Hand-over after the visit to the machine-tool builder

They build small machining centres and gantry loaders, and want an AC servo motor for the feed axes, made under contract and sold with their machines. They need 12,000 a year. Works cost should stay near 390 euros.

**Duty**
- 8 N m lasting at standstill, 4.5 N m at 4,500 rpm and 25 N m peak, in 40 °C air without a fan.
- Slow feeds must leave no marks on the work.
- No holding brake: the axes are horizontal.
- The belt pulls 1,000 N across the middle of the shaft end, with 300 N along it. Bearings should last 20,000 h at a mean 2,000 rpm.
- Position must be known at power-up, over at least 2,000 turns.
- IP64 with both plugs in, against oil mist and splashes.

**What it fits**
- Flange FF165: 155 square, spigot 130 j6 and 3.5 high, four holes of 11 on a 165 circle. The M10 screws are driven from the motor's side.
- Plain shaft end 32 k6 x 58, with an M12 centre thread.
- Their inverter: DC link 510 to 720 V, 9 A lasting, 30 A peak. Power comes by a six-pin M23 plug. Data comes by a latched RJ45 plug with two extra contacts for 24 V. The drive also wants the winding temperature and the motor's stored data.

**Room**
- At most 215 mm behind the flange face, at any setting of the cable outlets, plugs not counted.
- At most 135 mm above the shaft axis, plugs in.
- At most 12 kg, since one fitter lifts it into place.
- Machines differ, so the fitter must be able to turn each cable outlet by hand through at least half a turn.

We have machining, presses, winding, sheet-metal work and board assembly in house. Outside we can call on foundries for sand, gravity and pressure casting, forges, extruders, moulders, gear cutters, platers, painters and the usual catalogue suppliers.

The designer's answer:

**What the brief comes down to**

The belt load acts 29 in front of the flange face. With bearings centred 22 and 104.5 behind it, the front one carries 1,000 × 133.5 / 82.5 = 1,620 N and the rear one 620 N. The magnetic part must give 8 N m without a fan, and everything behind the flange has 215 mm.

**1. The stator is its own outer wall**

A stack shrunk into an aluminium tube would work, but adds a piece, a fit and a joint that heat must cross. I leave the stack bare and clamp it between castings with four M8 screws. This serves the cost aim and brings the heat straight out.

The sheet is a cross 153 wide, whose valleys let the M10 flange screws pass. On the front casting a flank lies 9.2 from each screw's centre, so a washer of 18 fits and one of 20 doesn't. I accept the small washer.

**2. Castings in aluminium**

At 12,000 a year, pressure casting pays for its dies and leaves only seats, faces and holes to machine. The aluminium castings come to about 2.3 kg. In grey iron they would weigh about 6 kg and put the motor near 14 kg, over the limit.

**3. Torque without marks on the work**

- Eight poles run in 36 slots, in a bore of 90. The stack is 41 long and the rotor core 40. At 8 N m the rotor's surface, 88.6 across, carries 8 / 0.0443 = 181 N, or 16 kPa, which is moderate for still air.
- Twelve tooth coils would be cheaper to wind. Their winding factor is 0.866 against 0.945, and they cog 24 times a turn against 72. Slow feed decides for 36 slots.
- A cogging period is then 5°. Two rings of magnets, set 2.5° apart, oppose each other's main ripple. One rotor sheet makes both halves: the rear half is stacked face down on the same key.
- Each phase has six coils of 29 turns. With an estimated 0.84 mWb a pole, 4.44 × 66.7 Hz × 174 × 0.945 × 0.84 mWb gives 41 V a phase at 1,000 rpm, or 71 V between lines. At 4,500 rpm that is 319 V. The lowest link can give 510 / √2 = 361 V.
- Hot, I expect 1.06 N m an ampere: 7.5 A for 8 N m, and, with some saturation, about 25 A for the peak.
- At 4,500 rpm a 10 g magnet pulls outward with 94 N, or 0.17 MPa on its bond. A glass-fibre bandage backs up the adhesive.

**4. Bearings and shaft**

The front bearing must pass over the 32 shaft end, so its bore is 35. A 6007 at an equivalent 1.7 kN lasts about (16 / 1.7)³ = 830 million turns, 7,000 h at 2,000 rpm. A 6207 gives about (26 / 1.7)³ = 3,600 million, 30,000 h. It is held both ways and takes the thrust. The rear 6205 slides against a 100 N wave spring, so heat can lengthen the shaft.

The shaft is C45. Under the front bearing it bends with 51 N m, which is 12 MPa at 35 diameter. The circlip groove in front, 33 across, sees as much before its notch effect. A notch factor of 4 makes that 48 MPa, against about 250 that C45 bears in rotating bending.

**5. Two castings behind the stack**

A single rear casting would shut the winding in before its leads could be joined. The winding housing goes on first and stays open behind, so the tie screws, earth screw and leads can be reached. The bearing shield then centres in it on a spigot. The two screw sets take alternate corners. Two dowels of 8 line up front shield, stack and housing, because the running gap is only 0.7.

**6. An encoder that may move, but not turn**

I buy an absolute unit of 4,096 turns and draw it into a taper in the shaft. Bolted rigidly, it would fight the length tolerances of stack and castings, together estimated at up to 0.65. A stamped spring plate 0.6 thick holds it against turning and yields along the axis: at an estimated 13 N/mm, 0.65 costs under 9 N.

**7. Cable outlets on top**

A data module 44 high behind the encoder cover would end at 175 + 44 = 219, over the limit. On top it fits. An upright power socket as long as the bought angled one, 40, would leave 18 for plug and cable bend under the 135 line, so the power plug lies flat.

The module turns on a hollow neck through 220°, under a 95 N spring. The harness rises through the neck. Its board is to read encoder and winding temperature, store the motor's data and talk to the drive.

**8. Sealing and earth**

Sealant closes both faces of the stack and the module's case. O-rings close the bearing shield, both outlet feet and the module's swivel, and a moulded cord closes the cover. The front bearing's own seal shuts the shaft exit. A slotted spring pin touches every stator sheet and the winding housing, where the earth lead has its own screw.

**Making**

- Front shield, winding housing, bearing shield, encoder cover, module base and case: die-cast A380 with draft, the first four with cored posts, then machined only at their seats, sealing faces and holes.
- Module foot: die-cast zinc, neck turned, nickel-plated.
- Stator and rotor sheets: M400-50A with bonding varnish, from progressive dies.
- Shaft: turned, keywayed, ground on its seats and in its taper.
- Torque plate: stamped from hard 301 strip.
- Slot liners, wedges and label: die-cut polyester film; liners and wedges are folded hot.
- Cover gasket: moulded FKM. Board: six-layer FR4.
- Bought: magnets, wire, bearings, encoder, power connector, springs, seals, plugs and screws.

**Assembly**

1. Stack and bond the stator, drive in the earth pin, insert liners, coils and wedges, part the phases with paper, add the temperature sensor, lace and impregnate.
2. Press the core on the shaft, bond and bandage the magnets, balance, press on the rear bearing.
3. Fit the front bearing and its circlip, then the dowels, rotor and shaft circlip. Lower the stator over the rotor on a guide, against the magnets' pull.
4. Fit the housing and tie screws, earth lead and power connector.
5. Build the module on the loose bearing shield, pass the sensor's plug through, and screw the shield down.
6. Fit and align the encoder, plug in both leads, close the cover.

For service, the encoder is reached by taking off the cover's four screws. Leads and harness have 20 spare length to twist in the swivels.

**Check against the brief**

- 8 N m standstill, 4.5 N m at 4,500 rpm, 25 N m peak, in 40 °C air: to be tested. Copper loss at 7.5 A is 3 × 7.5² × 0.57 = 96 W cold, and the polyester slot film, good for about 130 °C, sets the limit. At that heat the loss is about 138 W, and at standstill one phase can take two thirds of it. Whether 90 K carries this off must be worked out first; if not, liners, wedges and the temperature sensor's polyester sleeves must change to polyimide.
- Inverter: expected 7.5 A and 25 A are within 9 and 30. At the lowest link, 42 V remain for the winding's own drop; to be tested.
- Slow feed without marks: to be tested.
- Shaft loads and bearing life: met by calculation, about 30,000 h against 20,000; grease life to be tested.
- Position: met, 4,096 turns against 2,000.
- Holding brake: none, as asked.
- Winding temperature and stored data: the sensor is in place, but the board's circuit, with its memory and the drive's protocol, isn't in the model yet and must be designed.
- IP64: to be tested. There is no separate shaft seal, so standing oil at the shaft is the weak spot. If oil can stand there, or the test fails, the front shield needs a lip seal in front of its bearing.
- Flange, shaft end and plugs: met, with the small washers: 155 square, spigot 130 x 3.5, holes of 11 on 165; shaft 32 x 58, M12; six-pin M23, RJ45 with two supply contacts.
- Length behind the flange: met, 175 for the body and about 192 with the module pointing to the rear, of 215.
- Height above the axis: met, 121 of 135.
- Mass: about 10 kg estimated, under 12; to be weighed.
- Outlets: 270° and 220°, met while the other outlet is turned aside. Not yet sure for the module when a power plug points to the rear: it then keeps 0 to 180°, just half a turn, but its nose passes the plug by only 30.5 − 16.2 − 14 = 0.3. The feet's play on their screws, 0.2 and 0.15, can use that up, so the case's whole nose, tip and corners, must be cut back by about 0.5. A stop at 175° would miss by 5°, so the slot in the module foot runs to 180°. There the two swivel axes lie 30.5 apart across the motor, and the case still clears a plug of 28 by 30.5 − 15.2 − 14 = 1.3. Pointing sideways, it overhangs the flange by 5.
- Cost: not costed; quotes for bought parts and castings, and our own hours, must be summed against the 390 euros. The bare stack, die castings, stamped sheets and single rotor sheet serve it.

design.py (build123d, millimetres) builds the pieces and their assembly, and ends with product, the parts list, where each made piece names the folder of its shop programs. Its other words: bodies: what moves as one, the first standing still; joins: how the copies of a body hold; joints: a tree, each at 0 in the pose drawn; after: joints that move first; holds_by: the pair that keeps a setting, or hand, or load; flexible: thin and springy; stops: copies that meet at the end of a range; springs: their two ends; cables: drawn only; order: each copy with the way it comes from, and how far; show: about six seconds of the product at work; stands: false if it is held, hung or bolted down; mounted: what a wall, door or bench holds; in_place: wound, tied or threaded where it sits; yearly: how many are made in a year; spec: the ratings, loads, sizes and flows of such a product; drives: what moves each axis; tolerances: datums, sizes and fits that matter, by piece. Part 1 of 3:

FILE: design.py
"""AC servo motor, shaft height 80: 8 poles, 8 N m, absolute encoder and digital sensor module."""

import functools
import math

from build123d import *


# Pieces on the shaft's axis are built along their own z, which points to the rear; their y is up.
# Outlines and turned profiles are lists of corners (a, b) or (a, b, radius).

# ---- Standard faces
FLANGE = 155
FLANGE_CORNERS, FLANGE_ROUND = 190, 2.5
FLANGE_T = 11
MOUNT_CIRCLE, MOUNT_HOLE = 165, 11  # IEC 60072 flange FF165
WASHER_SEAT_D, WASHER_SEAT_OUT, WASHER_SEAT_T = 20, 0.9, 7.3  # for an M10 washer to ISO 7092
SPIGOT_D, SPIGOT_H = 130, 3.5  # IEC 60072, j6
SHAFT_END_D, SHAFT_END_L = 32, 58  # DIN 748, k6
AXIS_HEIGHT = FLANGE / 2

# ---- The row of shields and stack, from the flange face
SHEET = 0.5
STATOR_SHEETS = 82  # the stack is gauged under load to within 0.25, by a sheet more or less
FRONT_L = 36
STACK_L = STATOR_SHEETS * SHEET
HOUSING_L = 32
SHIELD_L = 32
COVER_L, COVER_LUG_L = 34, 14
HOUSING_AT = FRONT_L + STACK_L
SHIELD_AT = HOUSING_AT + HOUSING_L
COVER_AT = SHIELD_AT + SHIELD_L

# ---- The cross-shaped outline and its screws
STACK_HALF, CAST_HALF = 76.5, 77
FLANK, VALLEY_R = 30, 6
SCREW_R = 75
TIE_ANGLE, SHIELD_SCREW_ANGLE = -25, 28
TIE_SEAT, SHIELD_SCREW_SEAT = 22, 24
TIE_POCKET_R, SHIELD_POCKET_R = 8.5, 6.8
COVER_SCREW_R, COVER_SCREW_ANGLE, COVER_SCREW_SEAT, TIE_THREAD_AT = 73.5, -27, 6, 24
DOWEL_D, DOWEL_L, DOWEL_OUT = 8, 60, 8
EARTH_PIN_L, EARTH_PIN_WALL = 50, 0.75  # ISO 13337, as thick as the dowels

# ---- Die castings
STOCK = 0.6
DRAFT_OUT, DRAFT_IN, DRAFT_LOW = 1, 2, 4
CAST_EDGE = 1.2
FRONT_PARTING, HOUSING_PARTING, SHIELD_PARTING = 6, 3, 1.5
SPIGOT_INSIDE_R, HUB_R, HUB_FACE, RECESS_FLOOR = 60, 40.5, 1.5, 4.5
FRONT_FLOOR, FRONT_WEB, FRONT_RIB_TOP, EAR_T, EAR_RIM = 4.5, 8.6, 15, 7.6, 2.4
ROOM_HALF, ROOM_CORNER = 73.6, 2.6
REGISTER_R, REGISTER_L, REGISTER_FLOOR = 62, 5, 26.3
EARTH_R, EARTH_ANGLE, EARTH_TAB = 51.5, 135, 20.2
EARTH_LUG_T, EARTH_WASHER_T = 1.6, 0.9
SHIELD_WEB, SHIELD_RIB_TOP = 4.5, 8
SENSOR_HOLE, SENSOR_HOLE_AT, GROMMET_BORE = 10, (15, 47), 7
COVER_HALF_W, COVER_DRAFT, COVER_SLOPE, COVER_WALL = 52, 2, 5, 3.5
COVER_ROOM_HALF, GASKET_LAND = 73, 0.8
PAD, PAD_W = 77, 30
PAD_RIB_TIP, POST_RIB_TIP = 62, 65.6  # where the flanks of a pad's free rib meet, and those of its rib beside a post

# ---- Bearings
FRONT_BEARING = (35, 72, 17)  # 6207
FRONT_BEARING_AT = 13.5
REAR_BEARING = (25, 52, 15)  # 6205
REAR_BEARING_AT = 97
BORE_CLIP_T, BORE_CLIP_GROOVE, BORE_CLIP_SLOT = 2.5, 75, 2.65  # DIN 472, 72
SHAFT_CLIP_T, SHAFT_CLIP_GROOVE, SHAFT_CLIP_SLOT = 1.5, 33, 1.6  # DIN 471, 35
WAVE, WAVE_HIGH = (43.5, 51.6, 0.6), 2.4  # 4.8 high when free
WAVE_BITE = 0.15
COLLAR_AT = FRONT_BEARING_AT + FRONT_BEARING[2]
WAVE_AT = REAR_BEARING_AT + REAR_BEARING[2]

# ---- Stator
SLOTS, STATOR_BORE_R = 36, 45
TOOTH_W, SLOT_MOUTH, SLOT_NECK, SLOT_TOP, SLOT_BOTTOM = 4.2, 2.2, 45.8, 46.6, 62.5
LINER_T, LINER_OUT, LINER_TOP = 0.25, 2.5, 46.8
WEDGE_AT, WEDGE_LAP = 45.45, 3.2  # its crown, and how far its legs reach into the liner
LINER_L = STACK_L + 2 * LINER_OUT
COILS = ((4, 8), (9, 12), (13, 17), (22, 26), (27, 30), (31, 35))  # the slots of phase U's coils
HEAD_FOOT, HEAD_TOP, HEAD_ROUND, NECK_ARC, TIER_GAP = 5, 16, 8, 9, 0.25
TIERS = {"U": (57.9, 62.9), "V": (52.25, 57.65), "W": (46, 52)}  # inner and outer radius
SHIFTS = {"U": 0, "V": 12, "W": 6}  # in slots: U, V, W turn the shaft clockwise at its drive end, as IEC 60034-8 asks
PAPER_FLAP, PAPER_FOLD = 5, 2  # the phase separators reach so far under the arches, and over their crowns
LACE_T, LACE_W = 0.4, 0.8
BARRIER, SENSOR_ANGLE, STAR_ANGLE = (9, 15, 0.5), 50, 270
LEAD_D, LEAD_TIE_ANGLE = 2.4, 90
LABEL, LABEL_CORNER = (42, 28, 0.1), 1.5
LABEL_AT = (56.8, 4)

# ---- Rotor
POLES, ROTOR_SHEETS, STAGGER = 8, 80, 2.5
CORE_R, CORE_SEAT_D, CORE_PRESS = 41, 38, 0.05
CORE_HOLE_D, CORE_HOLE_R, PUTTY_L = 13, 30, 8
KEYWAY_W, KEYWAY_DEPTH, KEY_PLAY, KEY_H = 6, 2.3, 0.1, 2
NIB_H, NIB_PLAY, PUNCH_ROUND = 0.8, 0.1, 0.3
MAGNET_T, MAGNET_EDGE, MAGNET_ARC, BANDAGE_T = 3, 1.2, 38, 0.3
COLLAR_D, SHAFT_MID_D, SHAFT_REAR = 44, 31, 115
CORE_L = ROTOR_SHEETS * SHEET
CORE_AT = FRONT_L + (STACK_L - CORE_L) / 2

# ---- Encoder
TAPER_D, TAPER_L, TAPER_DEPTH, TAPER_PILOT = 9.25, 12, 14, 7.5  # 1:10
ENCODER_D, ENCODER_L, ENCODER_STAND, ENCODER_SHAFT_D = 56, 42, 1.5, 15
ENCODER_SCREW_SEAT = 141
PLATE_AT, PLATE_T, PLATE_INNER_R, PLATE_OUTER_R = 122.5, 0.6, 24, 38
LEAF_W, LEAF_L, LEAF_GAP, PLATE_PAD, PLATE_CORNER = 1.3, 20, 1.5, 4, 6
PLATE_HOLE, PLATE_BORE = 3.4, 17
ENCODER_AT = PLATE_AT + PLATE_T
ENCODER_PLUG, SENSOR_PLUG_X = (23, 36), 10  # height and depth of its two sockets
HARNESS_PLUG, SENSOR_PLUG, PLUG_IN = (9, 4, 5), (4, 2.4, 6), 2.5
PLUG_KEY = (1, 0.8)

# ---- Power connector and module, each about its swivel axis with z = 0 on its pad
POWER_AT, POWER_HOLE = (93, -13.5), 20
MODULE_AT, MODULE_HOLE, MODULE_YAW = (126, 17), 16, 145  # an M23 plug of 28 that points to the rear passes the case from 0 to 180
MODULE_SWING = (-40, 180)
FOOT, FOOT_R, FOOT_T, FOOT_SCREWS = 28, 2.7, 4.2, 22.6
FOOT_RING, RING_CORD, RING_DEPTH, RING_SLOT = 22, 1.5, 1.15, 2
ELBOW_AT, ELBOW_R, ELBOW_BACK, CAP_SCREW_X = 11, 13.2, 13.7, -10.2
BARREL_R, BARREL_Z, BARREL_END, BARREL_FLAT, MOUTH = 14, 28, 20.3, 13, 40
PLUG_THREAD = 23  # M23 x 1
FLUTES, FLUTE_END = {31: -5.5, 43: -6.5, 55: -6, 68: -3}, 18.5  # angle from the top, and where each begins
GRIP_FLAT, GRIP_FLAT_AT = (6.5, 11.4, 1.1), 10.5
CAP_FIELD_R, CAP_FIELD_AT, CAP_FIELD_END, CAP_ARROW_AT = 6.3, -0.5, 2.2, 16.5
INSERT_FACE, INSERT_BACK = 27, 17
PINS = {"U": (5.4, 3.6), "V": (-0.4, 6.4), "W": (-5.8, 2.8), "PE": (0, 0), "B+": (-4.2, -4.8), "B-": (3.6, -5.4)}
NECK_D, NECK_BORE, NECK_TOP, NECK_GROOVE_D, NECK_RING_Z = 16, 11, 16.2, 13.6, 10.3
HUB_TOP, HUB_FACE_R, SWIVEL_WAVE, SWIVEL_WAVE_HIGH = 13.3, 10.5, (16.3, 20, 0.7), 1.3  # 2 high when free
NECK_CLIP_T, NECK_CLIP_WALL, NECK_CLIP_GAP, NECK_CLIP_GROOVE, NECK_CLIP_SLOT = 0.6, 1.7, 1.5, 15.2, 0.7
NECK_CLIP_AT = HUB_TOP + SWIVEL_WAVE_HIGH
STOP_R, STOP_W, STOP_ARC, STOP_TIP = 10.3, 2.6, 40, 4.2  # 100 N on the shroud gives it 85 MPa
BASE_Z, CASE_Z, CASE_TOP = 7, 11, 44
CASE_HALF, CASE_FRONT, CASE_BACK, NOSE, NOSE_HALF, CASE_WALL = 15.2, 52, -6.5, -16.3, 9.5, 1.8
CASE_FRONT_WALL = 1.5  # at the rim; it leans in toward the roof and stays clear of the socket
LEDGE_END, LEDGE_Z, LEDGE_TOP, BAR_Z = 58, 13, 18.8, 9.3
SHROUD_END, SHROUD_Z, SHROUD_W, SHROUD_H, SHROUD_BLEND = 64.6, 31, 25, 22.5, 0.8
NOSE_HOLE, NOSE_HOLE_DEPTH, NOSE_HOLE_Z = 2.5, 2, 9
FRONT_CASE_SCREW, MID_CASE_SCREW = (55.2, 11.6), (25, 11.6)
BOARD_Z, BOARD_T, BOARD_BACK, BOARD_FRONT, BOARD_HALF = 23, 1.6, -4, 49.4, 12.2
BOARD_SCREWS = [(10.5, -9.4), (31.2, 9.4)]
JACK, JACK_PEG, JACK_PEG_AT = (16.4, 15.8, 13.2), 3.25, (-6.25, 11.43 / 2)  # IEC 60603-7
JACK_TAB, JACK_TAB_AT = 1.6, (-3.2, 15.7 / 2)
JACK_BLADE, JACK_PAD_AT = (7, 0.8, 2.6), (-12, 6.6)  # the supply's contacts A and B beside the plug
HEADER_AT, HEADER_FLOOR = (1.2, 0), 1.5

# ---- Threads: pitch and tap drill; blind holes: thread, tapped depth, drilled depth
THREADS = {2: (0.4, 1.6), 2.5: (0.45, 2.05), 3: (0.5, 2.5), 4: (0.7, 3.3), 5: (0.8, 4.2), 6: (1, 5), 8: (1.25, 6.8), 12: (1.75, 10.2)}
TIE_TAP, SHIELD_TAP, COVER_TAP = (8, 17, 19), (6, 13, 16), (5, 11, 12.5)
M3_TAP, CASE_TAP, BOARD_TAP = (3, 6.6, 7.5), (2.5, 5.5, 7), (2, 4.5, 5.8)
END_TAP, TAPER_TAP = (12, 28, 37), (5, 26, 29)
TIE_HOLE, SHIELD_HOLE, CASE_HOLE = 9, 6.6, 2.9
DRILL_POINT = 140
FRONT_DOWEL_DEPTH, HOUSING_DOWEL_DEPTH = DOWEL_L - STACK_L - DOWEL_OUT, DOWEL_OUT + 2.5


def polar(radius, angle):
    return (radius * math.cos(math.radians(angle)), radius * math.sin(math.radians(angle)))


def turn_by(corners, angle):
    c, s = polar(1, angle)
    return [(p[0] * c - p[1] * s, p[0] * s + p[1] * c, *p[2:]) for p in corners]


def all_round(corners, count=4):
    return [p for k in range(count) for p in turn_by(corners, 360 * k / count)]


def both_sides(corners):
    return corners + [(p[0], -p[1], *p[2:]) for p in reversed(corners) if p[1]]


TIE_SCREWS = all_round([polar(SCREW_R, TIE_ANGLE)])
SHIELD_SCREWS = all_round([polar(SCREW_R, SHIELD_SCREW_ANGLE)])
COVER_SCREWS = all_round([polar(COVER_SCREW_R, COVER_SCREW_ANGLE)])
DOWELS, EARTH_HOLES = SHIELD_SCREWS[::2], SHIELD_SCREWS[1::2]
EARTH_PIN_AT = EARTH_HOLES[0]
MOUNT_HOLES, WASHER_SEATS = (all_round([polar(MOUNT_CIRCLE / 2 + out, 45)]) for out in (0, WASHER_SEAT_OUT))
FOOT_HOLES = all_round([(FOOT_SCREWS / 2, FOOT_SCREWS / 2)])
PLATE_OUTER, PLATE_INNER = all_round([(PLATE_OUTER_R, 0)], 2), all_round([(0, PLATE_INNER_R)], 2)
EARTH_AT = polar(EARTH_R, EARTH_ANGLE)
SLOT_ANGLES = [(k + 0.5) * 360 / SLOTS for k in range(SLOTS)]
FRONT_CASE_SCREWS, MID_CASE_SCREWS = both_sides([FRONT_CASE_SCREW]), both_sides([MID_CASE_SCREW])
POWER_PAD = Plane((POWER_AT[1], PAD, POWER_AT[0] - HOUSING_AT), x_dir=(1, 0, 0), z_dir=(0, 1, 0))
MODULE_PAD = Plane((MODULE_AT[1], PAD, MODULE_AT[0] - SHIELD_AT), x_dir=(1, 0, 0), z_dir=(0, 1, 0))


def rounded(corners, closed=True):
    """Each corner as (start, middle, end) of its arc; a sharp corner gives the same point three times."""
    for k, p in enumerate(corners):
        here = Vector(*p[:2])
        if len(p) < 3 or not p[2] or not closed and k in (0, len(corners) - 1):
            yield here, here, here
            continue
        back, ahead = ((Vector(*corners[i % len(corners)][:2]) - here).normalized() for i in (k - 1, k + 1))
        half = math.radians(back.get_angle(ahead)) / 2
        leg = p[2] / math.tan(half)
        yield here + back * leg, here + (back + ahead).normalized() * (p[2] / math.sin(half) - p[2]), here + ahead * leg


def outline(corners):
    """A face through corners, each rounded by its own radius."""
    arcs = list(rounded(corners))
    edges = []
    for arc, following in zip(arcs, arcs[1:] + arcs[:1]):
        if arc[0] != arc[2]:
            edges.append(Edge.make_three_point_arc(*arc))
        if arc[2] != following[0]:
            edges.append(Edge.make_line(arc[2], following[0]))
    face = Face(Wire(edges))
    return face if face.normal_at().Z > 0 else outline(corners[::-1])


def arc_corner(radius, start, end):
    """The corner that rounds to an arc about the origin, between two angles."""
    return (*polar(radius / math.cos(math.radians(end - start) / 2), (start + end) / 2), radius)


def inset(corners, by):
    """The same outline, with every side moved inward."""
    points = [Vector(*p[:2]) for p in corners]
    way = math.copysign(1, sum(a.cross(b).Z for a, b in zip(points, points[1:] + points[:1])))
    moved = []
    for p, before, here, after in zip(corners, points[-1:] + points, points, points[1:] + points[:1]):
        a, b = (here - before).normalized(), (after - here).normalized()
        shift = Vector(0, 0, way).cross(a + b) * (by / (1 + a.dot(b)))
        radius = p[2] - by * math.copysign(1, way * a.cross(b).Z) if len(p) > 2 and p[2] else 0
        moved.append((here.X + shift.X, here.Y + shift.Y, radius))
    return moved


def drafted(plan, start, end, draft, edge=0):
    """A plan (corners, or a face) at height start, narrowing by the draft toward end, where its edge is rounded."""
    depth = abs(end - start)
    with BuildPart() as prism:
        if isinstance(plan, list):
            loft([Pos(0, 0, start) * outline(plan), Pos(0, 0, start + depth) * outline(inset(plan, depth * math.tan(math.radians(draft))))], ruled=True)
        else:
            extrude(Pos(0, 0, start) * plan, amount=depth, taper=draft)
        if edge:
            fillet(prism.faces().sort_by(Axis.Z)[-1].edges(), edge)
    return prism.part if end > start else prism.part.mirror(Plane.XY.offset(start))


def turned(profile):
    """A profile of (radius, z) corners, revolved about z."""
    with BuildPart() as ring:
        revolve(Plane.XZ * outline(profile), Axis.Z)
    return ring.part


def disc(radius, at=(0, 0)):
    with BuildSketch() as sketch:
        with Locations(at):
            Circle(radius)
    return sketch.face()


def drill_tip(d):
    return d / 2 / math.tan(math.radians(DRILL_POINT / 2))


def stepped_hole(d, depth, pilot, pilot_depth, lead=0.3):
    """A chamfered hole below z = 0 that ends in its pilot drill's point."""
    return turned([(0, 0), (d / 2 + lead, 0), (d / 2, -lead), (d / 2, -depth), (pilot / 2, -depth), (pilot / 2, -pilot_depth), (0, -pilot_depth - drill_tip(pilot))])


def tapped(size, depth, drilled):
    return stepped_hole(size, depth, THREADS[size][1], drilled, 0.1)


def dowel_hole(depth):
    return stepped_hole(DOWEL_D, depth, DOWEL_D - 0.2, depth + 0.7)


def lobes(half, flank_in=0):
    """The cross-shaped outline, half wide; its corners are concentric with the tie screws, unless its flanks are set in."""
    x, y = polar(SCREW_R, -TIE_ANGLE)
    c, s = polar(1, FLANK)
    flank = x * s + y * c + half - x - flank_in
    corner = (flank - half * s) / c
    return all_round([(half, -corner, half - x), (half, corner, half - x), (flank / (s + c), flank / (s + c), VALLEY_R)])


def corner_notch(half, angle, radius, screw_r=SCREW_R):
    """A notch round a screw, its walls square to the two faces of its corner: where it leaves the side, its apex, and where it leaves the flank."""
    side = math.copysign(1, angle)
    flank = Vector(*polar(1, side * (90 - FLANK)))
    apex = Vector(*polar(screw_r, angle)) - Vector(*polar(radius / math.sin(math.radians(45 - FLANK / 2)), side * (45 - FLANK / 2)))
    reach = Vector(*lobes(half)[1][:2]).dot(Vector(flank.X, abs(flank.Y)))
    return Vector(half, apex.Y), apex, apex + flank * (reach - apex.dot(flank))


def screw_pocket(angle, radius):
    """The open pocket round a screw head, flared at its mouth."""
    side, centre = math.copysign(1, angle), Vector(*polar(SCREW_R, angle))
    on_side, apex, on_flank = corner_notch(STACK_HALF - 1.8, angle, radius)
    flare_side, flare_flank = on_side + Vector(*polar(8, -side * 55)), on_flank + Vector(*polar(8, side * (145 - FLANK)))
    return [(p.X, p.Y, r) for p, r in ((apex, radius), (on_side, 2), (flare_side, 1), (centre + (centre - apex) * 2.5, 1), (flare_flank, 1), (on_flank, 2))]


def pocket_wall(angle, radius):
    """The block that a screw pocket is sunk into."""
    on_side, apex, on_flank = corner_notch(ROOM_HALF + 1, angle, radius)
    x, y, r = lobes(ROOM_HALF + 1)[angle > 0]
    return [(apex.X, apex.Y, radius), (on_side.X, on_side.Y, 0.8), (x, y, r), (on_flank.X, on_flank.Y, 0.8)]


def shell_room(tie_post, other_post, half=ROOM_HALF, tie=(SCREW_R, TIE_ANGLE)):
    """The inside of a casting: it follows the outline, and leaves a post of the given radius in each corner."""
    posts = [[(p.X, p.Y, r) for p, r in zip(corner_notch(half, angle, radius, screw_r), (ROOM_CORNER, radius, ROOM_CORNER))]
             for screw_r, angle, radius in ((*tie, tie_post), (SCREW_R, SHIELD_SCREW_ANGLE, other_post))]
    return all_round([*reversed(posts[0]), *posts[1], (*lobes(half)[2][:2], VALLEY_R + CAST_HALF - half)])


def core_pin(d, at, start, end, draft=DRAFT_IN, edge=0.8):
    return drafted(disc(d / 2, at), start, end, draft, edge)


def ribs(hub, start, end):
    """Eight ribs from a hub to the wall; the rounds at their roots are left off."""
    return [drafted(turn_by([(hub, -2), (reach, -2), (reach, 2), (hub, 2)], 45 * k), start, end, DRAFT_LOW, 1) for k, reach in enumerate((ROOM_HALF + 1.5, 70) * 4)]


def pad_ribs(across, start, end):
    """The wall under a pad is thicker, and has two ribs that keep the foot's threads blind."""
    half, wall, screw, way = PAD_W / 2 + 5, 71, FOOT_SCREWS / 2, math.copysign(1, across)
    plan = [(-half, PAD - 1.5, 1.2), (-half, wall, 1.2), (-screw - 4.2, wall, 1.5), (-screw, PAD_RIB_TIP, 3.2), (4.2 - screw, wall, 1.5),
            (screw - 3.6, wall, 1.5), (screw - 2.4, POST_RIB_TIP, 2.5), (half - 2, wall - 1, 1.2), (half - 2, PAD - 1.5, 1.2)]
    return drafted([(across + way * x, y, r) for x, y, r in plan], start, end, DRAFT_IN)


def pad_blank(across, parting, end):
    """The raised seat of a foot, with its milling stock."""
    return drafted([(across + dx * (PAD_W / 2 + 0.5), y, 1.5) for dx, y in ((-1, PAD - 5), (1, PAD - 5), (1, PAD + 0.9), (-1, PAD + 0.9))], parting, end, DRAFT_OUT)


# ================================================================ Front shield
FRONT_FACE = [(FLANGE_CORNERS / 2 + 1, 0), (SPIGOT_D / 2, 0, 0.5), (SPIGOT_D / 2, 0.5 - SPIGOT_H), (SPIGOT_D / 2 - 0.5, -SPIGOT_H), (SPIGOT_INSIDE_R - 3, -SPIGOT_H)]
FRONT_BORE = [(HUB_R + 2, HUB_FACE), (FRONT_BEARING[1] / 2 + 0.5, HUB_FACE), (FRONT_BEARING[1] / 2, HUB_FACE + 0.5), (FRONT_BEARING[1] / 2, COLLAR_AT, 0.5), (30, COLLAR_AT)]


def flange_outline(rim=0):
    with BuildSketch() as flange:
        Rectangle(FLANGE - 2 * rim, FLANGE - 2 * rim)
        Circle(FLANGE_CORNERS / 2 - rim, mode=Mode.INTERSECT)
        fillet(flange.vertices(), FLANGE_ROUND)
    return flange.face()


@functools.cache
def front_shield_casting():
    seat, front, rear = FRONT_BEARING[1] / 2, -SPIGOT_H - STOCK, FRONT_L + STOCK
    with BuildPart() as shield:
        add(drafted(flange_outline(), FRONT_PARTING, -STOCK, 2 * DRAFT_OUT, CAST_EDGE))
        add(drafted(flange_outline(), FRONT_PARTING, FLANGE_T, DRAFT_OUT))
        add(drafted(flange_outline(EAR_RIM), FLANGE_T, EAR_T, 2 * DRAFT_LOW, 0.8), mode=Mode.SUBTRACT)  # the ears' backs are sunk inside a rim
        add(drafted(lobes(FLANGE / 2, FLANGE / 2 - CAST_HALF), FRONT_PARTING, rear, DRAFT_OUT, CAST_EDGE))
        add(drafted(disc(SPIGOT_D / 2 + STOCK + 0.2), 0, front, DRAFT_LOW))
        add(drafted(shell_room(7.2, 6.5), rear, FRONT_FLOOR, DRAFT_IN, 1.2), mode=Mode.SUBTRACT)
        add(turned([(0, FRONT_FLOOR - 1), (64, FRONT_FLOOR - 1), (61.8, FRONT_WEB, 3), (41.6, FRONT_WEB, 2), (40.3, COLLAR_AT + 3.5, 1.5), (0, COLLAR_AT + 3.5)]))  # web and hub
        add(ribs(39, FRONT_FLOOR - 1, FRONT_RIB_TOP))
        add(turned([(0, front), (SPIGOT_INSIDE_R + 0.1, front), (SPIGOT_INSIDE_R - 0.6, RECESS_FLOOR, 3), (HUB_R + 0.3, RECESS_FLOOR, 1.5), (HUB_R - 0.1, HUB_FACE - STOCK),
                    (seat - 0.3, HUB_FACE - STOCK), (seat - 1.2, COLLAR_AT - STOCK, 1), (31.5, COLLAR_AT - STOCK), (31.1, COLLAR_AT + 3.5), (0, COLLAR_AT + 3.5)]), mode=Mode.SUBTRACT)
        for tie, dowel in zip(TIE_SCREWS, SHIELD_SCREWS):  # every post is cored
            add(core_pin(TIE_HOLE + 1, tie, rear, TIE_THREAD_AT, edge=0.4), mode=Mode.SUBTRACT)
            add(core_pin(6.3, tie, TIE_THREAD_AT, FRONT_FLOOR + 0.5), mode=Mode.SUBTRACT)
            add(core_pin(DOWEL_D - 0.6, dowel, rear, FRONT_FLOOR, 1.5), mode=Mode.SUBTRACT)
    return shield.part


def make_front_shield():
    with BuildPart() as shield:
        add(front_shield_casting())
        add(turned([(FRONT_FACE[0][0], -6), *FRONT_FACE, (FRONT_FACE[-1][0], -6)]), mode=Mode.SUBTRACT)
        add(turned([(0, 0), (FRONT_BORE[0][0], 0), *FRONT_BORE, (0, COLLAR_AT)]), mode=Mode.SUBTRACT)
        with Locations((0, 0, FRONT_BEARING_AT - BORE_CLIP_SLOT / 2)):
            Cylinder(BORE_CLIP_GROOVE / 2, BORE_CLIP_SLOT, mode=Mode.SUBTRACT)
        split(bisect_by=Plane.XY.offset(FRONT_L), keep=Keep.BOTTOM)
        with Locations(*[Pos(*p, TIE_THREAD_AT) for p in TIE_SCREWS]):
            add(tapped(*TIE_TAP), mode=Mode.SUBTRACT)
        with Locations(*[Pos(*p, FRONT_L) for p in DOWELS]):
            add(dowel_hole(FRONT_DOWEL_DEPTH), mode=Mode.SUBTRACT)
        with Locations(*[Pos(*p, WASHER_SEAT_T) for p in WASHER_SEATS]):  # spot-faced a little outward, clear of the flanks
            Cylinder(WASHER_SEAT_D / 2, FLANGE_T, align=(Align.CENTER, Align.CENTER, Align.MIN), mode=Mode.SUBTRACT)
        with Locations(Rot(180, 0, 0)):
            with Locations(*MOUNT_HOLES):
                CounterSinkHole(MOUNT_HOLE / 2, MOUNT_HOLE / 2 + 0.3, FLANGE_T, 90)
    return shield.part


# ================================================================ Winding housing
REGISTER_BORE = [(REGISTER_R + 0.4, HOUSING_L), (REGISTER_R, HOUSING_L - 1), (REGISTER_R, REGISTER_FLOOR, 0.5), (EARTH_R - 7, REGISTER_FLOOR)]


@functools.cache
def winding_housing_casting():
    rear, floor = HOUSING_L + STOCK, REGISTER_FLOOR + STOCK
    with BuildPart() as housing:
        add(drafted(lobes(CAST_HALF), HOUSING_PARTING, -STOCK, DRAFT_LOW, CAST_EDGE))
        add(drafted(lobes(CAST_HALF), HOUSING_PARTING, rear, DRAFT_OUT, CAST_EDGE))
        add(pad_blank(POWER_AT[1], HOUSING_PARTING, HOUSING_L - 1))
        add(pad_blank(POWER_AT[1], HOUSING_PARTING, 1))
        add(drafted(shell_room(8, 6.5), -STOCK, floor, DRAFT_IN, 1.2), mode=Mode.SUBTRACT)
        add(drafted(disc(REGISTER_R - 0.4), rear, floor, DRAFT_LOW), mode=Mode.SUBTRACT)
        add(pad_ribs(POWER_AT[1], floor + 0.5, 0.5))
        with PolarLocations(0, 4):  # the wall steps in round each screw pocket
            add(drafted(pocket_wall(TIE_ANGLE, TIE_POCKET_R + 3), floor + 1, TIE_SEAT - 3, DRAFT_LOW))
        add(drafted(turn_by([(EARTH_R - 5, -5, 4.8), (69.5, -5, 1), (69.5, 5, 1), (EARTH_R - 5, 5, 4.8)], EARTH_ANGLE), floor, EARTH_TAB, DRAFT_LOW))  # earth tab
        with PolarLocations(0, 4):
            add(drafted(screw_pocket(TIE_ANGLE, TIE_POCKET_R), rear, TIE_SEAT, 3, 0.8), mode=Mode.SUBTRACT)
        for tie, screw in zip(TIE_SCREWS, SHIELD_SCREWS):  # every post is cored
            add(core_pin(TIE_HOLE + 1.6, tie, -STOCK, TIE_SEAT, edge=0), mode=Mode.SUBTRACT)
            add(core_pin(DOWEL_D - 0.6, screw, -STOCK, 13.8), mode=Mode.SUBTRACT)
            add(core_pin(4.7, screw, rear, 16.2), mode=Mode.SUBTRACT)
    return housing.part


def make_winding_housing():
    with BuildPart() as housing:
        add(winding_housing_casting())
        split(bisect_by=Plane.XY, keep=Keep.TOP)
        split(bisect_by=Plane.XY.offset(HOUSING_L), keep=Keep.BOTTOM)
        split(bisect_by=POWER_PAD, keep=Keep.BOTTOM)
        add(turned([(0, HOUSING_L), *REGISTER_BORE, (0, REGISTER_FLOOR)]), mode=Mode.SUBTRACT)
        with Locations(EARTH_AT):
            Hole(4 / 2, HOUSING_L)
        with Locations(*[Pos(*p, HOUSING_L) for p in SHIELD_SCREWS]):
            add(tapped(*SHIELD_TAP), mode=Mode.SUBTRACT)
        with Locations(*[Pos(*p) * Rot(180, 0, 0) for p in (*DOWELS, EARTH_PIN_AT)]):
            add(dowel_hole(HOUSING_DOWEL_DEPTH), mode=Mode.SUBTRACT)
        with Locations(POWER_PAD):
            CounterSinkHole(POWER_HOLE / 2, POWER_HOLE / 2 + 0.3, 16, 90)
            with Locations(*FOOT_HOLES):
                add(tapped(*M3_TAP), mode=Mode.SUBTRACT)
    return housing.part


# ================================================================ Bearing shield
HUB_FRONT = REAR_BEARING_AT - 2 - SHIELD_AT
SPRING_SEAT = WAVE_AT + WAVE_HIGH - SHIELD_AT
POST_TOP = PLATE_AT - SHIELD_AT
SHIELD_SPIGOT_R = REGISTER_R - 0.02
SHIELD_RING_Z = -2.6
ENCODER_ROOM = shell_room(6.6, SHIELD_POCKET_R + 3, tie=(COVER_SCREW_R, COVER_SCREW_ANGLE))
POST_CORES = all_round([polar(SCREW_R - 1, SHIELD_SCREW_ANGLE - 0.6)])
SHIELD_FACE = [(88, 0), (SHIELD_SPIGOT_R, 0, 0.3), (SHIELD_SPIGOT_R, 0.4 - REGISTER_L), (SHIELD_SPIGOT_R - 0.4, -REGISTER_L), (REGISTER_R - 7, -REGISTER_L)]
SHIELD_BORE = [(33, HUB_FRONT), (REAR_BEARING[1] / 2 + 0.5, HUB_FRONT), (REAR_BEARING[1] / 2, HUB_FRONT + 0.5), (REAR_BEARING[1] / 2, SPRING_SEAT, 0.3), (19, SPRING_SEAT)]


@functools.cache
def bearing_shield_casting():
    rear, seat = SHIELD_L + STOCK, REAR_BEARING[1] / 2
    with BuildPart() as shield:
        add(drafted(lobes(CAST_HALF), SHIELD_PARTING, -STOCK, DRAFT_LOW, CAST_EDGE))
        add(drafted(lobes(CAST_HALF), SHIELD_PARTING, rear, DRAFT_OUT, CAST_EDGE))
        add(pad_blank(MODULE_AT[1], SHIELD_PARTING, SHIELD_L - 1))
        add(drafted(ENCODER_ROOM, rear, SHIELD_WEB, DRAFT_IN, 1.2), mode=Mode.SUBTRACT)
        add(pad_ribs(MODULE_AT[1], SHIELD_WEB - 0.5, SHIELD_L - 0.5))
        add(turned([(0, HUB_FRONT - STOCK), (30.2, HUB_FRONT - STOCK), (31, -STOCK, 2), (REGISTER_R - 5, -STOCK, 1.5), (REGISTER_R - 4.6, -REGISTER_L - STOCK), (REGISTER_R + 0.4, -REGISTER_L - STOCK),
                    (REGISTER_R + 0.8, -STOCK, 1), (66, -STOCK), (66, 1), (34, 1), (34, SHIELD_WEB), (30.5, SHIELD_WEB, 1.5), (30, SHIELD_RIB_TOP, 1.5), (0, SHIELD_RIB_TOP)]))  # hub and spigot
        with PolarLocations(0, 2):  # posts of the torque plate
            add(drafted(disc(4.6, PLATE_OUTER[0]), SHIELD_WEB - 1, POST_TOP + STOCK, DRAFT_LOW))
        add(ribs(28, SHIELD_WEB - 1, SHIELD_RIB_TOP - 0.5))
        add(turned([(0, HUB_FRONT - STOCK), (seat - 0.3, HUB_FRONT - STOCK), (seat - 1.1, SPRING_SEAT - STOCK, 1), (20.4, SPRING_SEAT - STOCK), (20, SHIELD_RIB_TOP), (0, SHIELD_RIB_TOP)]), mode=Mode.SUBTRACT)
        add(drafted(disc(SENSOR_HOLE / 2, SENSOR_HOLE_AT), SHIELD_WEB, -STOCK, DRAFT_LOW + 1), mode=Mode.SUBTRACT)
        with PolarLocations(0, 4):
            add(drafted(screw_pocket(SHIELD_SCREW_ANGLE, SHIELD_POCKET_R), rear, SHIELD_SCREW_SEAT, 3, 0.8), mode=Mode.SUBTRACT)
        for cover, screw, core in zip(COVER_SCREWS, SHIELD_SCREWS, POST_CORES):  # every post is cored
            add(core_pin(11.4, core, -STOCK, SHIELD_SCREW_SEAT - 5), mode=Mode.SUBTRACT)
            add(core_pin(SHIELD_HOLE + 0.4, screw, SHIELD_SCREW_SEAT - 6, SHIELD_SCREW_SEAT, edge=0), mode=Mode.SUBTRACT)
            add(core_pin(7.4, cover, -STOCK, 17.5), mode=Mode.SUBTRACT)
            add(core_pin(3.8, cover, rear, 21), mode=Mode.SUBTRACT)
    return shield.part


def make_bearing_shield():
    with BuildPart() as shield:
        add(bearing_shield_casting())
        add(turned([(SHIELD_FACE[0][0], -7), *SHIELD_FACE, (SHIELD_FACE[-1][0], -7)]), mode=Mode.SUBTRACT)
        add(turned([(0, HUB_FRONT - 2), (SHIELD_BORE[0][0], HUB_FRONT - 2), *SHIELD_BORE, (0, SPRING_SEAT)]), mode=Mode.SUBTRACT)
        add(ring_groove(REGISTER_R - RING_DEPTH, SHIELD_RING_Z, RING_SLOT), mode=Mode.SUBTRACT)
        split(bisect_by=Plane.XY.offset(SHIELD_L), keep=Keep.BOTTOM)
        split(bisect_by=MODULE_PAD, keep=Keep.BOTTOM)
        with Locations(*[Pos(*p, SHIELD_L) for p in COVER_SCREWS]):
            add(tapped(*COVER_TAP), mode=Mode.SUBTRACT)
        with Locations(*[Pos(*p, POST_TOP) for p in PLATE_OUTER]):
            Cylinder(6, 2, align=(Align.CENTER, Align.CENTER, Align.MIN), mode=Mode.SUBTRACT)
            add(tapped(*M3_TAP), mode=Mode.SUBTRACT)
        with Locations(MODULE_PAD):
            CounterSinkHole(MODULE_HOLE / 2, MODULE_HOLE / 2 + 0.3, 13, 90)
            with Locations(*FOOT_HOLES):
                add(tapped(*M3_TAP), mode=Mode.SUBTRACT)
    return shield.part


def ring_groove(floor, z, width):
    return turned([(floor, z - width / 2), (floor + 1.5, z - width / 2), (floor + 1.5, z + width / 2), (floor, z + width / 2)])


# ================================================================ Encoder cover and gasket
COVER_ROOM = shell_room(7.2, SHIELD_POCKET_R + 3.2, COVER_ROOM_HALF, (COVER_SCREW_R, COVER_SCREW_ANGLE))
GASKET_PATH = inset(COVER_ROOM, -GASKET_LAND - RING_SLOT / 2)  # inside all screws and pockets
CROWN_SIDE = (COVER_HALF_W - COVER_WALL - 0.6, 46.5, 3)
CROWN_ROOM = all_round([CROWN_SIDE, *inset(COVER_ROOM, 0.7)[7:13], (-CROWN_SIDE[0], *CROWN_SIDE[1:])], 2)


@functools.cache
def encoder_cover_casting():
    depth, slant = COVER_L - SHIELD_PARTING, math.tan(math.radians(FLANK))
    cross = lobes(CAST_HALF)
    x, y, r = cross[3]
    crown = lambda drop: all_round([(COVER_HALF_W, side * (y - (COVER_HALF_W - x) / slant), 4) for side in (-1, 1)] + [(side * (x + drop * slant), y - drop, r) for side in (1, -1)], 2)
    slope, draft = (depth * math.tan(math.radians(a)) for a in (COVER_SLOPE, COVER_DRAFT))
    on_flank = (x + 16 * slant, y - 16)
    lugs = all_round([(on_flank[0], -on_flank[1], 0), cross[-1], *cross[:3], (*on_flank, 0)], 2)
    with BuildPart() as cover:
        loft([Pos(0, 0, SHIELD_PARTING) * outline(crown(0)), Pos(0, 0, COVER_L) * outline(inset(crown(slope - draft), draft))], ruled=True)
        fillet(cover.faces().sort_by(Axis.Z)[-1].edges(), 2)
        add(drafted(lugs, SHIELD_PARTING, COVER_LUG_L, COVER_DRAFT, 1.5))
        add(drafted(cross, SHIELD_PARTING, -STOCK, DRAFT_LOW, CAST_EDGE))
        add(drafted(COVER_ROOM, -STOCK, COVER_LUG_L - COVER_WALL, DRAFT_IN + 1, 1.2), mode=Mode.SUBTRACT)
        add(drafted(CROWN_ROOM, COVER_LUG_L - COVER_WALL - 2, COVER_L - COVER_WALL, DRAFT_IN, 1.2), mode=Mode.SUBTRACT)
        for k, at in enumerate(POST_CORES):  # cored for an even wall
            add(core_pin(9, at, -STOCK, (COVER_L if k % 2 else COVER_LUG_L) - COVER_WALL, DRAFT_IN + 1), mode=Mode.SUBTRACT)
        for k, at in enumerate(COVER_SCREWS):  # the screws lie sunk
            mouth = COVER_L if k % 2 else COVER_LUG_L
            add(drafted(disc(4.7 + 0.03 * (mouth - COVER_SCREW_SEAT), at), mouth, COVER_SCREW_SEAT, 1.7 if k % 2 else DRAFT_LOW), mode=Mode.SUBTRACT)
            add(drafted(disc(3.2, at), -STOCK, COVER_SCREW_SEAT, 3), mode=Mode.SUBTRACT)
    return cover.part


def make_encoder_cover():
    with BuildPart() as cover:
        add(encoder_cover_casting())
        split(bisect_by=Plane.XY, keep=Keep.TOP)
        with BuildSketch():  # the gasket's groove
            add(outline(inset(GASKET_PATH, -RING_SLOT / 2)))
            add(outline(inset(GASKET_PATH, RING_SLOT / 2)), mode=Mode.SUBTRACT)
        extrude(amount=RING_DEPTH, mode=Mode.SUBTRACT)
    return cover.part


def make_cover_gasket():
    """A round cord moulded to the groove's shape; with the cover down on the shield it is squeezed 23%."""
    path = outline(GASKET_PATH).outer_wire()
    with BuildPart() as gasket:
        with BuildSketch(Plane(path @ 0, z_dir=path % 0)):
            Circle(RING_CORD / 2)
        sweep(path=path)
    return gasket.part


# ================================================================ Stator
def slot_half(x):
    """Half the width of a slot between parallel teeth, at x from the axis."""
    half_pitch = math.pi / SLOTS
    return x * math.tan(half_pitch) - TOOTH_W / 2 / math.cos(half_pitch)


SLOT_ROUND = slot_half(SLOT_BOTTOM) * math.tan(math.radians(45 - 90 / SLOTS))  # the bottom is one arc from flank to flank
SLOT = both_sides([(STATOR_BORE_R - 1.5, SLOT_MOUTH / 2), (SLOT_NECK, SLOT_MOUTH / 2, 0.3), (SLOT_TOP, slot_half(SLOT_TOP), 0.3), (SLOT_BOTTOM, slot_half(SLOT_BOTTOM), SLOT_ROUND)])
SHEET_DOWEL_HOLE = DOWEL_D + 0.1
WEDGE_ROUND = (slot_half(WEDGE_AT) - LINER_T / math.cos(math.pi / SLOTS)) * math.tan(math.radians(45 + 90 / SLOTS))
TIER_MIDDLE = {phase: sum(radii) / 2 for phase, radii in TIERS.items()}
SLOT_PHASE = {(k + shift) % SLOTS: phase for phase, shift in SHIFTS.items() for coil in COILS for k in coil}
NECK_END = HEAD_FOOT - TIER_GAP
CROWNS = {"U": HEAD_TOP - TIER_GAP, "V": HEAD_TOP, "W": HEAD_TOP - TIER_GAP}  # U and W lie under a fold of paper


def make_stator_sheet():
    """Every second sheet is stacked half a turn round, which evens out the strip's taper and keeps the stack's faces parallel."""
    with BuildPart() as sheet:
        with BuildSketch():
            add(outline(lobes(STACK_HALF)))
            Circle(STATOR_BORE_R, mode=Mode.SUBTRACT)
            with PolarLocations(0, SLOTS, SLOT_ANGLES[0]):
                add(outline(SLOT), mode=Mode.SUBTRACT)
            with Locations(*TIE_SCREWS):
                Circle(TIE_HOLE / 2, mode=Mode.SUBTRACT)
            with Locations(*DOWELS):
                Circle(SHEET_DOWEL_HOLE / 2, mode=Mode.SUBTRACT)
            with Locations(*EARTH_HOLES):
                Circle(DOWEL_D / 2, mode=Mode.SUBTRACT)
        extrude(amount=SHEET)
    return sheet.part


def make_earth_pin():
    """A slotted spring pin that bears on the bare edge of every sheet, and in the winding housing."""
    r, taper = DOWEL_D / 2, 1.5
    with BuildPart() as pin:
        add(turned([(r - EARTH_PIN_WALL, 0), (r - 0.3, 0), (r, 0.3), (r, EARTH_PIN_L - taper), (r - 0.4, EARTH_PIN_L), (r - EARTH_PIN_WALL, EARTH_PIN_L)]))
        Box(1, DOWEL_D, EARTH_PIN_L, align=(Align.CENTER, Align.MAX, Align.MIN), mode=Mode.SUBTRACT)
    return pin.part


def slot_fill(liner, top=LINER_TOP, crown=0):
    """The slot's section from top down, inside a liner of that thickness."""
    side = liner / math.cos(math.pi / SLOTS)
    return outline(both_sides([(top, slot_half(top) - side, crown), (SLOT_BOTTOM - liner, slot_half(SLOT_BOTTOM - liner) - side, SLOT_ROUND - liner)]))


def make_slot_liner():
    with BuildPart() as liner:
        with BuildSketch(Plane.XY.offset(-LINER_OUT)):
            add(slot_fill(0))
            add(slot_fill(LINER_T, LINER_TOP - 1), mode=Mode.SUBTRACT)
        extrude(amount=LINER_L)
    return liner.part


def wedge_section():
    with BuildSketch() as section:
        add(slot_fill(LINER_T, WEDGE_AT, WEDGE_ROUND))
        add(slot_fill(2 * LINER_T, WEDGE_AT + LINER_T, WEDGE_ROUND - LINER_T), mode=Mode.SUBTRACT)
        split(bisect_by=Plane.YZ.offset(LINER_TOP + WEDGE_LAP), keep=Keep.BOTTOM)
    return section.face()


def make_slot_wedge():
    """A U that shuts the slot: its legs lap the liner from inside, so the way from wire to iron is over 3 long."""
    with BuildPart() as wedge:
        extrude(Pos(0, 0, -LINER_OUT) * wedge_section(), amount=LINER_L, dir=(0, 0, 1))
    return wedge.part


def sector(profile, arc):
    """A profile of (radius, z) corners, revolved through an arc whose middle lies along x."""
    with BuildPart() as part:
        revolve(Rot(0, 0, -arc / 2) * (Plane.XZ * outline(profile)), Axis.Z, arc)
    return part.part


def coil_head(phase, pitch):
    """One coil's arch over the rear face of the stack, with the necks that lead from its slots to its tier."""
    (inner, outer), span, start = TIERS[phase], 360 / SLOTS * pitch, LINER_OUT + 0.1
    neck = sector([(TIERS["W"][0], start), (TIERS["U"][1], start), (outer, NECK_END), (outer, HEAD_FOOT), (inner, HEAD_FOOT), (inner, NECK_END)], NECK_ARC)
    with BuildPart() as head:
        add(sector([(inner, HEAD_FOOT), (outer, HEAD_FOOT), (outer, CROWNS[phase]), (inner, CROWNS[phase])], span + NECK_ARC))
        fillet(head.faces().sort_by(Axis.Z)[-1].edges().filter_by(GeomType.LINE), HEAD_ROUND)
        with Locations(Rot(0, 0, -span / 2), Rot(0, 0, span / 2)):
            add(neck)
    return head.part


def make_phase_winding(phase):
    """Six coils of 29 turns, two wires of 0.8 in hand, joined in series behind the stack; no two of them cross.

    The wires fill half of a slot and two thirds of an arch. Each coil is drawn as one bundle.
    """
    (inner, outer), pitch = TIERS[phase], 360 / SLOTS
    coils = [(SLOT_ANGLES[(first + SHIFTS[phase]) % SLOTS], last - first) for first, last in COILS]
    middle = Plane.XY.offset(STACK_L / 2)
    with BuildPart() as winding:
        with BuildSketch(middle):
            with Locations(*[Rot(0, 0, start + side * pitch) for start, slots in coils for side in (0, slots)]):
                add(slot_fill(LINER_T, WEDGE_AT, WEDGE_ROUND))
                add(wedge_section(), mode=Mode.SUBTRACT)
        extrude(amount=STACK_L / 2 + LINER_OUT + 0.1)
        for start, slots in coils:
            with Locations(Pos(0, 0, STACK_L) * Rot(0, 0, start + slots * pitch / 2)):
                add(coil_head(phase, slots))
        mirror(about=middle)
        link = STACK_L + CROWNS[phase] - 0.2
        add(turned([(inner + 1, link - 2), (outer - 1, link - 2), (outer - 1, link), (inner + 1, link)]))
    return winding.part


def make_phase_separator(phase):
    """A turn of insulating paper between the middle tier and that of phase U or W.

    Its upper margin is folded over that phase's crown. Its lower one is slit, and a flap lies on each neck, under the other phase's arch.
    """
    face, way = (TIERS[phase][0], 1) if phase == "U" else (TIERS[phase][1], -1)
    back, fold = face - way * TIER_GAP, face + way * PAPER_FOLD
    with BuildPart() as separator:
        add(turned([(back, HEAD_FOOT), (face, HEAD_FOOT), (face, CROWNS[phase]), (fold, CROWNS[phase]), (fold, HEAD_TOP), (back, HEAD_TOP)]))
        for own, root, tip in ((True, face, back - way * PAPER_FLAP), (False, back, face + way * PAPER_FLAP)):
            with Locations(*[Rot(0, 0, angle) for k, angle in enumerate(SLOT_ANGLES) if (SLOT_PHASE[k] == phase) == own]):
                add(sector([(root, NECK_END), (tip, NECK_END), (tip, HEAD_FOOT), (root, HEAD_FOOT)], NECK_ARC))
    return separator.part

def head_stitch(top):
    """One loop of cord round the three tiers, up to the height top."""
    inner, outer = TIERS["W"][0], TIERS["U"][1]
    with BuildPart() as stitch:
        with BuildSketch(Plane.XZ):
            with Locations(((inner + outer) / 2, (HEAD_FOOT + top) / 2)):
                RectangleRounded(outer - inner + 2 * LACE_T, top - HEAD_FOOT + 2 * LACE_T, LACE_T)
                Rectangle(outer - inner, top - HEAD_FOOT, mode=Mode.SUBTRACT)
        extrude(amount=LACE_W / 2, both=True)
    return stitch.part


def make_lead_tie():
    """Binds the phase leads to the rear head, so that the connector's swivel doesn't pull at their joints."""
    return head_stitch(HEAD_TOP + LACE_T + LEAD_D)


def make_lacing_cord():
    outer = TIERS["U"][1]
    with BuildPart() as lacing:
        with PolarLocations(0, SLOTS // 2):
            add(head_stitch(HEAD_TOP))
        add(turned([(outer - 3, HEAD_TOP), (outer - 3 + LACE_W, HEAD_TOP), (outer - 3 + LACE_W, HEAD_TOP + LACE_T), (outer - 3, HEAD_TOP + LACE_T)]))
    return lacing.part


def make_sensor_barrier():
    """Two plies of insulating paper between the winding and the sensor."""
    with BuildPart() as barrier:
        Box(*BARRIER, align=(Align.CENTER, Align.CENTER, Align.MIN))
    return barrier.part


def make_temperature_sensor():
    with BuildPart() as sensor:
        Box(4, 12, 3, align=(Align.CENTER, Align.CENTER, Align.MIN))
        fillet(sensor.edges().filter_by(Axis.Y), 1)
    return sensor.part


def make_star_point():
    with BuildPart() as sleeve:
        Box(6, 13, 4, align=(Align.CENTER, Align.CENTER, Align.MIN))
        fillet(sleeve.edges().filter_by(Axis.Y), 1.5)
    return sleeve.part


def make_rating_label():
    with BuildPart() as label:
        with BuildSketch():
            RectangleRounded(LABEL[0], LABEL[1], LABEL_CORNER)
        extrude(amount=LABEL[2])
    return label.part


# ================================================================ Rotor
CLIP_GROOVE_AT = FRONT_BEARING_AT - SHAFT_CLIP_SLOT
CORE_SEAT_END = CORE_AT + CORE_L + 2
SHAFT_FRONT = [(SHAFT_END_D / 2 - 1.8, -SHAFT_END_L), (SHAFT_END_D / 2, 1.8 - SHAFT_END_L), (SHAFT_END_D / 2, 0, 0.6), (FRONT_BEARING[0] / 2 - 0.5, 0), (FRONT_BEARING[0] / 2, 0.5),
               (FRONT_BEARING[0] / 2, COLLAR_AT, 0.6), (COLLAR_D / 2 - 0.5, COLLAR_AT), (COLLAR_D / 2, COLLAR_AT + 0.5)]
SHAFT_BACK = [(COLLAR_D / 2, CORE_AT - 0.5), (COLLAR_D / 2 - 0.5, CORE_AT), (CORE_SEAT_D / 2, CORE_AT), (CORE_SEAT_D / 2, CORE_SEAT_END - 1.5), (CORE_SEAT_D / 2 - 0.5, CORE_SEAT_END),
              (SHAFT_MID_D / 2, CORE_SEAT_END + 3), (SHAFT_MID_D / 2, REAR_BEARING_AT - 0.4), (SHAFT_MID_D / 2 - 0.4, REAR_BEARING_AT), (REAR_BEARING[0] / 2, REAR_BEARING_AT, 0.6),
              (REAR_BEARING[0] / 2, SHAFT_REAR - 1), (REAR_BEARING[0] / 2 - 0.6, SHAFT_REAR)]
CENTRE_HOLE = [(9.9, 0), (9.05, 0.5), (6.5, 4.9), (6.5, 9.5)]  # DIN 332 DS M12: radius and depth
KEYWAY_FLOOR, KEYWAY_ENDS = CORE_SEAT_D / 2 - KEYWAY_DEPTH, (CORE_AT, CORE_SEAT_END + KEYWAY_W)
TAPER_BORE = [(TAPER_D / 2 + 0.3, 0), (TAPER_D / 2 - 0.015, 0.3), (TAPER_D / 2 - TAPER_DEPTH / 20, TAPER_DEPTH), (TAPER_PILOT / 2, TAPER_DEPTH)]


def make_shaft():
    with BuildPart() as shaft:
        add(turned([(0, -SHAFT_END_L), *SHAFT_FRONT, *SHAFT_BACK, (0, SHAFT_REAR)]))
        add(ring_groove(SHAFT_CLIP_GROOVE / 2, CLIP_GROOVE_AT + SHAFT_CLIP_SLOT / 2, SHAFT_CLIP_SLOT), mode=Mode.SUBTRACT)
        with Locations(Pos(0, 0, -SHAFT_END_L) * Rot(180, 0, 0)):
            add(turned([(0, 0), *[(r, -z) for r, z in CENTRE_HOLE], (0, -CENTRE_HOLE[-1][1] - drill_tip(2 * CENTRE_HOLE[-1][0]))]), mode=Mode.SUBTRACT)
            add(tapped(*END_TAP), mode=Mode.SUBTRACT)
        with Locations((0, 0, SHAFT_REAR)):
            add(turned([(0, 0), *[(r, -z) for r, z in TAPER_BORE], (TAPER_PILOT / 2, -TAPER_DEPTH - 0.5), (0, -TAPER_DEPTH - 0.5 - drill_tip(TAPER_PILOT))]), mode=Mode.SUBTRACT)
            add(tapped(*TAPER_TAP), mode=Mode.SUBTRACT)
        with BuildSketch(Plane.YZ.offset(KEYWAY_FLOOR)):
            with Locations((0, sum(KEYWAY_ENDS) / 2)):
                SlotCenterToCenter(KEYWAY_ENDS[1] - KEYWAY_ENDS[0], KEYWAY_W, rotation=90)
        extrude(amount=COLLAR_D / 2, mode=Mode.SUBTRACT)
    return shaft.part


POLE_PITCH = 360 / POLES
CORE_HOLES = all_round([polar(CORE_HOLE_R, POLE_PITCH / 2)], POLES)


def core_rim():
    """The magnets' seats, with a nib between each two; the nibs lie half the stagger off the key."""
    half, run = (POLE_PITCH - MAGNET_ARC) / 2 - math.degrees(NIB_PLAY / CORE_R), 0.6
    nib = both_sides([(*polar(CORE_R + NIB_H, -half), PUNCH_ROUND), (*polar(CORE_R / math.cos(math.radians(run)), -half), PUNCH_ROUND)][::-1])
    return all_round(turn_by([*nib, arc_corner(CORE_R, half + run, POLE_PITCH - half - run)], -STAGGER / 2), POLES)


def core_bore():
    """The bore with its key along x, and a relief on each side of the key."""
    r, key, root, run = (CORE_SEAT_D - CORE_PRESS) / 2, (KEYWAY_W - KEY_PLAY) / 2, 12, 1.5
    x, y = polar(r / math.cos(math.radians(run)), root)
    middle = (root + run + 180) / 2
    return both_sides([(r - KEY_H, key, PUNCH_ROUND), (r + 0.4, key, PUNCH_ROUND), (r + 0.4, y, PUNCH_ROUND), (x, y, PUNCH_ROUND), arc_corner(r, root + run, middle), arc_corner(r, middle, 180)])


def make_rotor_sheet():
    """The rear half of the core is stacked face down on the same key, which staggers its magnets."""
    with BuildPart() as sheet:
        with BuildSketch():
            add(outline(core_rim()))
            add(outline(core_bore()), mode=Mode.SUBTRACT)
            with Locations(*CORE_HOLES):
                Circle(CORE_HOLE_D / 2, mode=Mode.SUBTRACT)
        extrude(amount=SHEET)
    return sheet.part


def make_rotor_magnet():
    half = MAGNET_ARC / 2
    with BuildPart() as magnet:
        with BuildSketch() as section:
            with BuildLine():
                seat = ThreePointArc(polar(CORE_R, -half), (CORE_R, 0), polar(CORE_R, half))
                crown = ThreePointArc(polar(CORE_R + MAGNET_EDGE, -half), (CORE_R + MAGNET_T, 0), polar(CORE_R + MAGNET_EDGE, half))
                Line(seat @ 0, crown @ 0)
                Line(seat @ 1, crown @ 1)
            make_face()
            fillet(section.vertices(), PUNCH_ROUND)
        extrude(amount=CORE_L / 2)
    return magnet.part


def make_balancing_putty():
    """A dab on the outer side of one of the core's holes; its size and hole are found on the balancing machine."""
    with BuildPart() as putty:
        Cylinder(CORE_HOLE_D / 2, PUTTY_L)
        split(bisect_by=Plane.YZ.offset(CORE_HOLE_D / 4), keep=Keep.TOP)
    return putty.part


def make_rotor_bandage():
    """Two layers of tape; drawn round, though it runs straight from magnet to magnet."""
    inner = CORE_R + MAGNET_T
    return turned([(inner, 0), (inner + BANDAGE_T, 0), (inner + BANDAGE_T, CORE_L), (inner, CORE_L)])


# ================================================================ Bearings and rings
def bearing_ring(size, outer):
    """One ring of a deep-groove bearing; the outer one is drawn with the row of balls, which runs in the inner one's race."""
    bore, outside, wide = size[0] / 2, size[1] / 2, size[2]
    land, rim, ball = bore + 0.26 * (outside - bore), outside - 0.36 * (outside - bore), 0.29 * (outside - bore)
    with BuildPart() as ring:
        if outer:
            add(turned([(land + 0.05, 1.5), (rim, 1.5), (rim, 0), (outside, 0, 1), (outside, wide, 1), (rim, wide), (rim, wide - 1.5), (land + 0.05, wide - 1.5)]))
        else:
            add(turned([(bore, 0, 1), (land, 0), (land, wide), (bore, wide, 1)]))
        with Locations((0, 0, wide / 2)):
            Torus(land + 0.7 * ball, ball - 0.02 * outer, mode=Mode.ADD if outer else Mode.SUBTRACT)
    return ring.part


def make_bearing_seal(size):
    bore, outside = size[0] / 2, size[1] / 2
    land, rim = bore + 0.26 * (outside - bore), outside - 0.36 * (outside - bore)
    return turned([(land + 0.05, 0.8), (land + 1.2, 0.4), (rim, 0.4), (rim, 1.5), (land + 0.05, 1.5)])


def make_bore_circlip():
    outer, lug, back, hole, gap = BORE_CLIP_GROOVE / 2, 7.8, 6.4, 3, 9.6
    reach, across = outer - lug + hole, gap / 2 + hole
    swing = math.asin(across / reach)
    with BuildPart() as ring:
        with BuildSketch() as flat:
            Circle(outer + back)
            with Locations((0, -0.2 * back)):
                Circle(outer - 0.8 * back, mode=Mode.SUBTRACT)
            with Locations(Rot(0, 0, math.degrees(swing))):
                with Locations((-gap / 4, -outer)):
                    Rectangle(2 * hole + gap / 2, 2 * lug)
            mirror(about=Plane.YZ)
            Circle(outer, mode=Mode.INTERSECT)
            Rectangle(gap, 2 * outer, align=(Align.CENTER, Align.MAX), mode=Mode.SUBTRACT)
            fillet(flat.vertices(), 0.2 * back)
            with Locations(*[(side * across, -reach * math.cos(swing)) for side in (-1, 1)]):
                Circle(hole / 2, mode=Mode.SUBTRACT)
        extrude(amount=BORE_CLIP_T)
    return ring.part


def make_shaft_circlip():
    inner, lug, back, hole, wide, gap = SHAFT_CLIP_GROOVE / 2, 5.6, 3.9, 2.5, 5, 5
    across = (gap + wide) / 2
    with BuildPart() as ring:
        with BuildSketch() as flat:
            with Locations((0, 0.2 * back)):
                Circle(inner + 0.8 * back)
            with Locations((-across, -0.6 * inner), (across, -0.6 * inner)):
                Rectangle(wide, inner + lug, align=(Align.CENTER, Align.MAX))
            Circle(inner + lug, mode=Mode.INTERSECT)
            Circle(inner, mode=Mode.SUBTRACT)
            Rectangle(gap, inner + 2 * lug, align=(Align.CENTER, Align.MAX), mode=Mode.SUBTRACT)
            fillet(flat.vertices(), 0.15 * back)
            down = math.sqrt((inner + lug - hole) ** 2 - across**2)
            with Locations((-across, -down), (across, -down)):
                Circle(hole / 2, mode=Mode.SUBTRACT)
        extrude(amount=SHAFT_CLIP_T)
    return ring.part


def make_wave_spring(size, high):
    inside, outside, thick = size
    wave = (high + WAVE_BITE - thick) / 2
    rims = [Edge.make_spline([(*polar(d / 2, a), wave + polar(wave, 3 * a)[0]) for a in range(0, 360, 10)], periodic=True) for d in (inside, outside)]
    with BuildPart() as spring:
        extrude(Face.make_surface_from_curves(*rims), amount=thick, dir=(0, 0, 1))
    return spring.part


def make_o_ring(bore):
    with BuildPart() as ring:
        Torus((bore + RING_CORD) / 2, RING_CORD / 2)
    return ring.part


# ================================================================ Encoder
def socket_pocket(size):
    """The room for a plug that stands on z = 0, with the rib that its keyway passes."""
    with BuildPart() as pocket:
        Box(*size, align=(Align.CENTER, Align.CENTER, Align.MIN))
        with Locations((size[0] / 4, size[1] / 2)):
            Box(PLUG_KEY[0] - 0.2, PLUG_KEY[1] - 0.1, size[2], align=(Align.CENTER, Align.MAX, Align.MIN), mode=Mode.SUBTRACT)
    return pocket.part
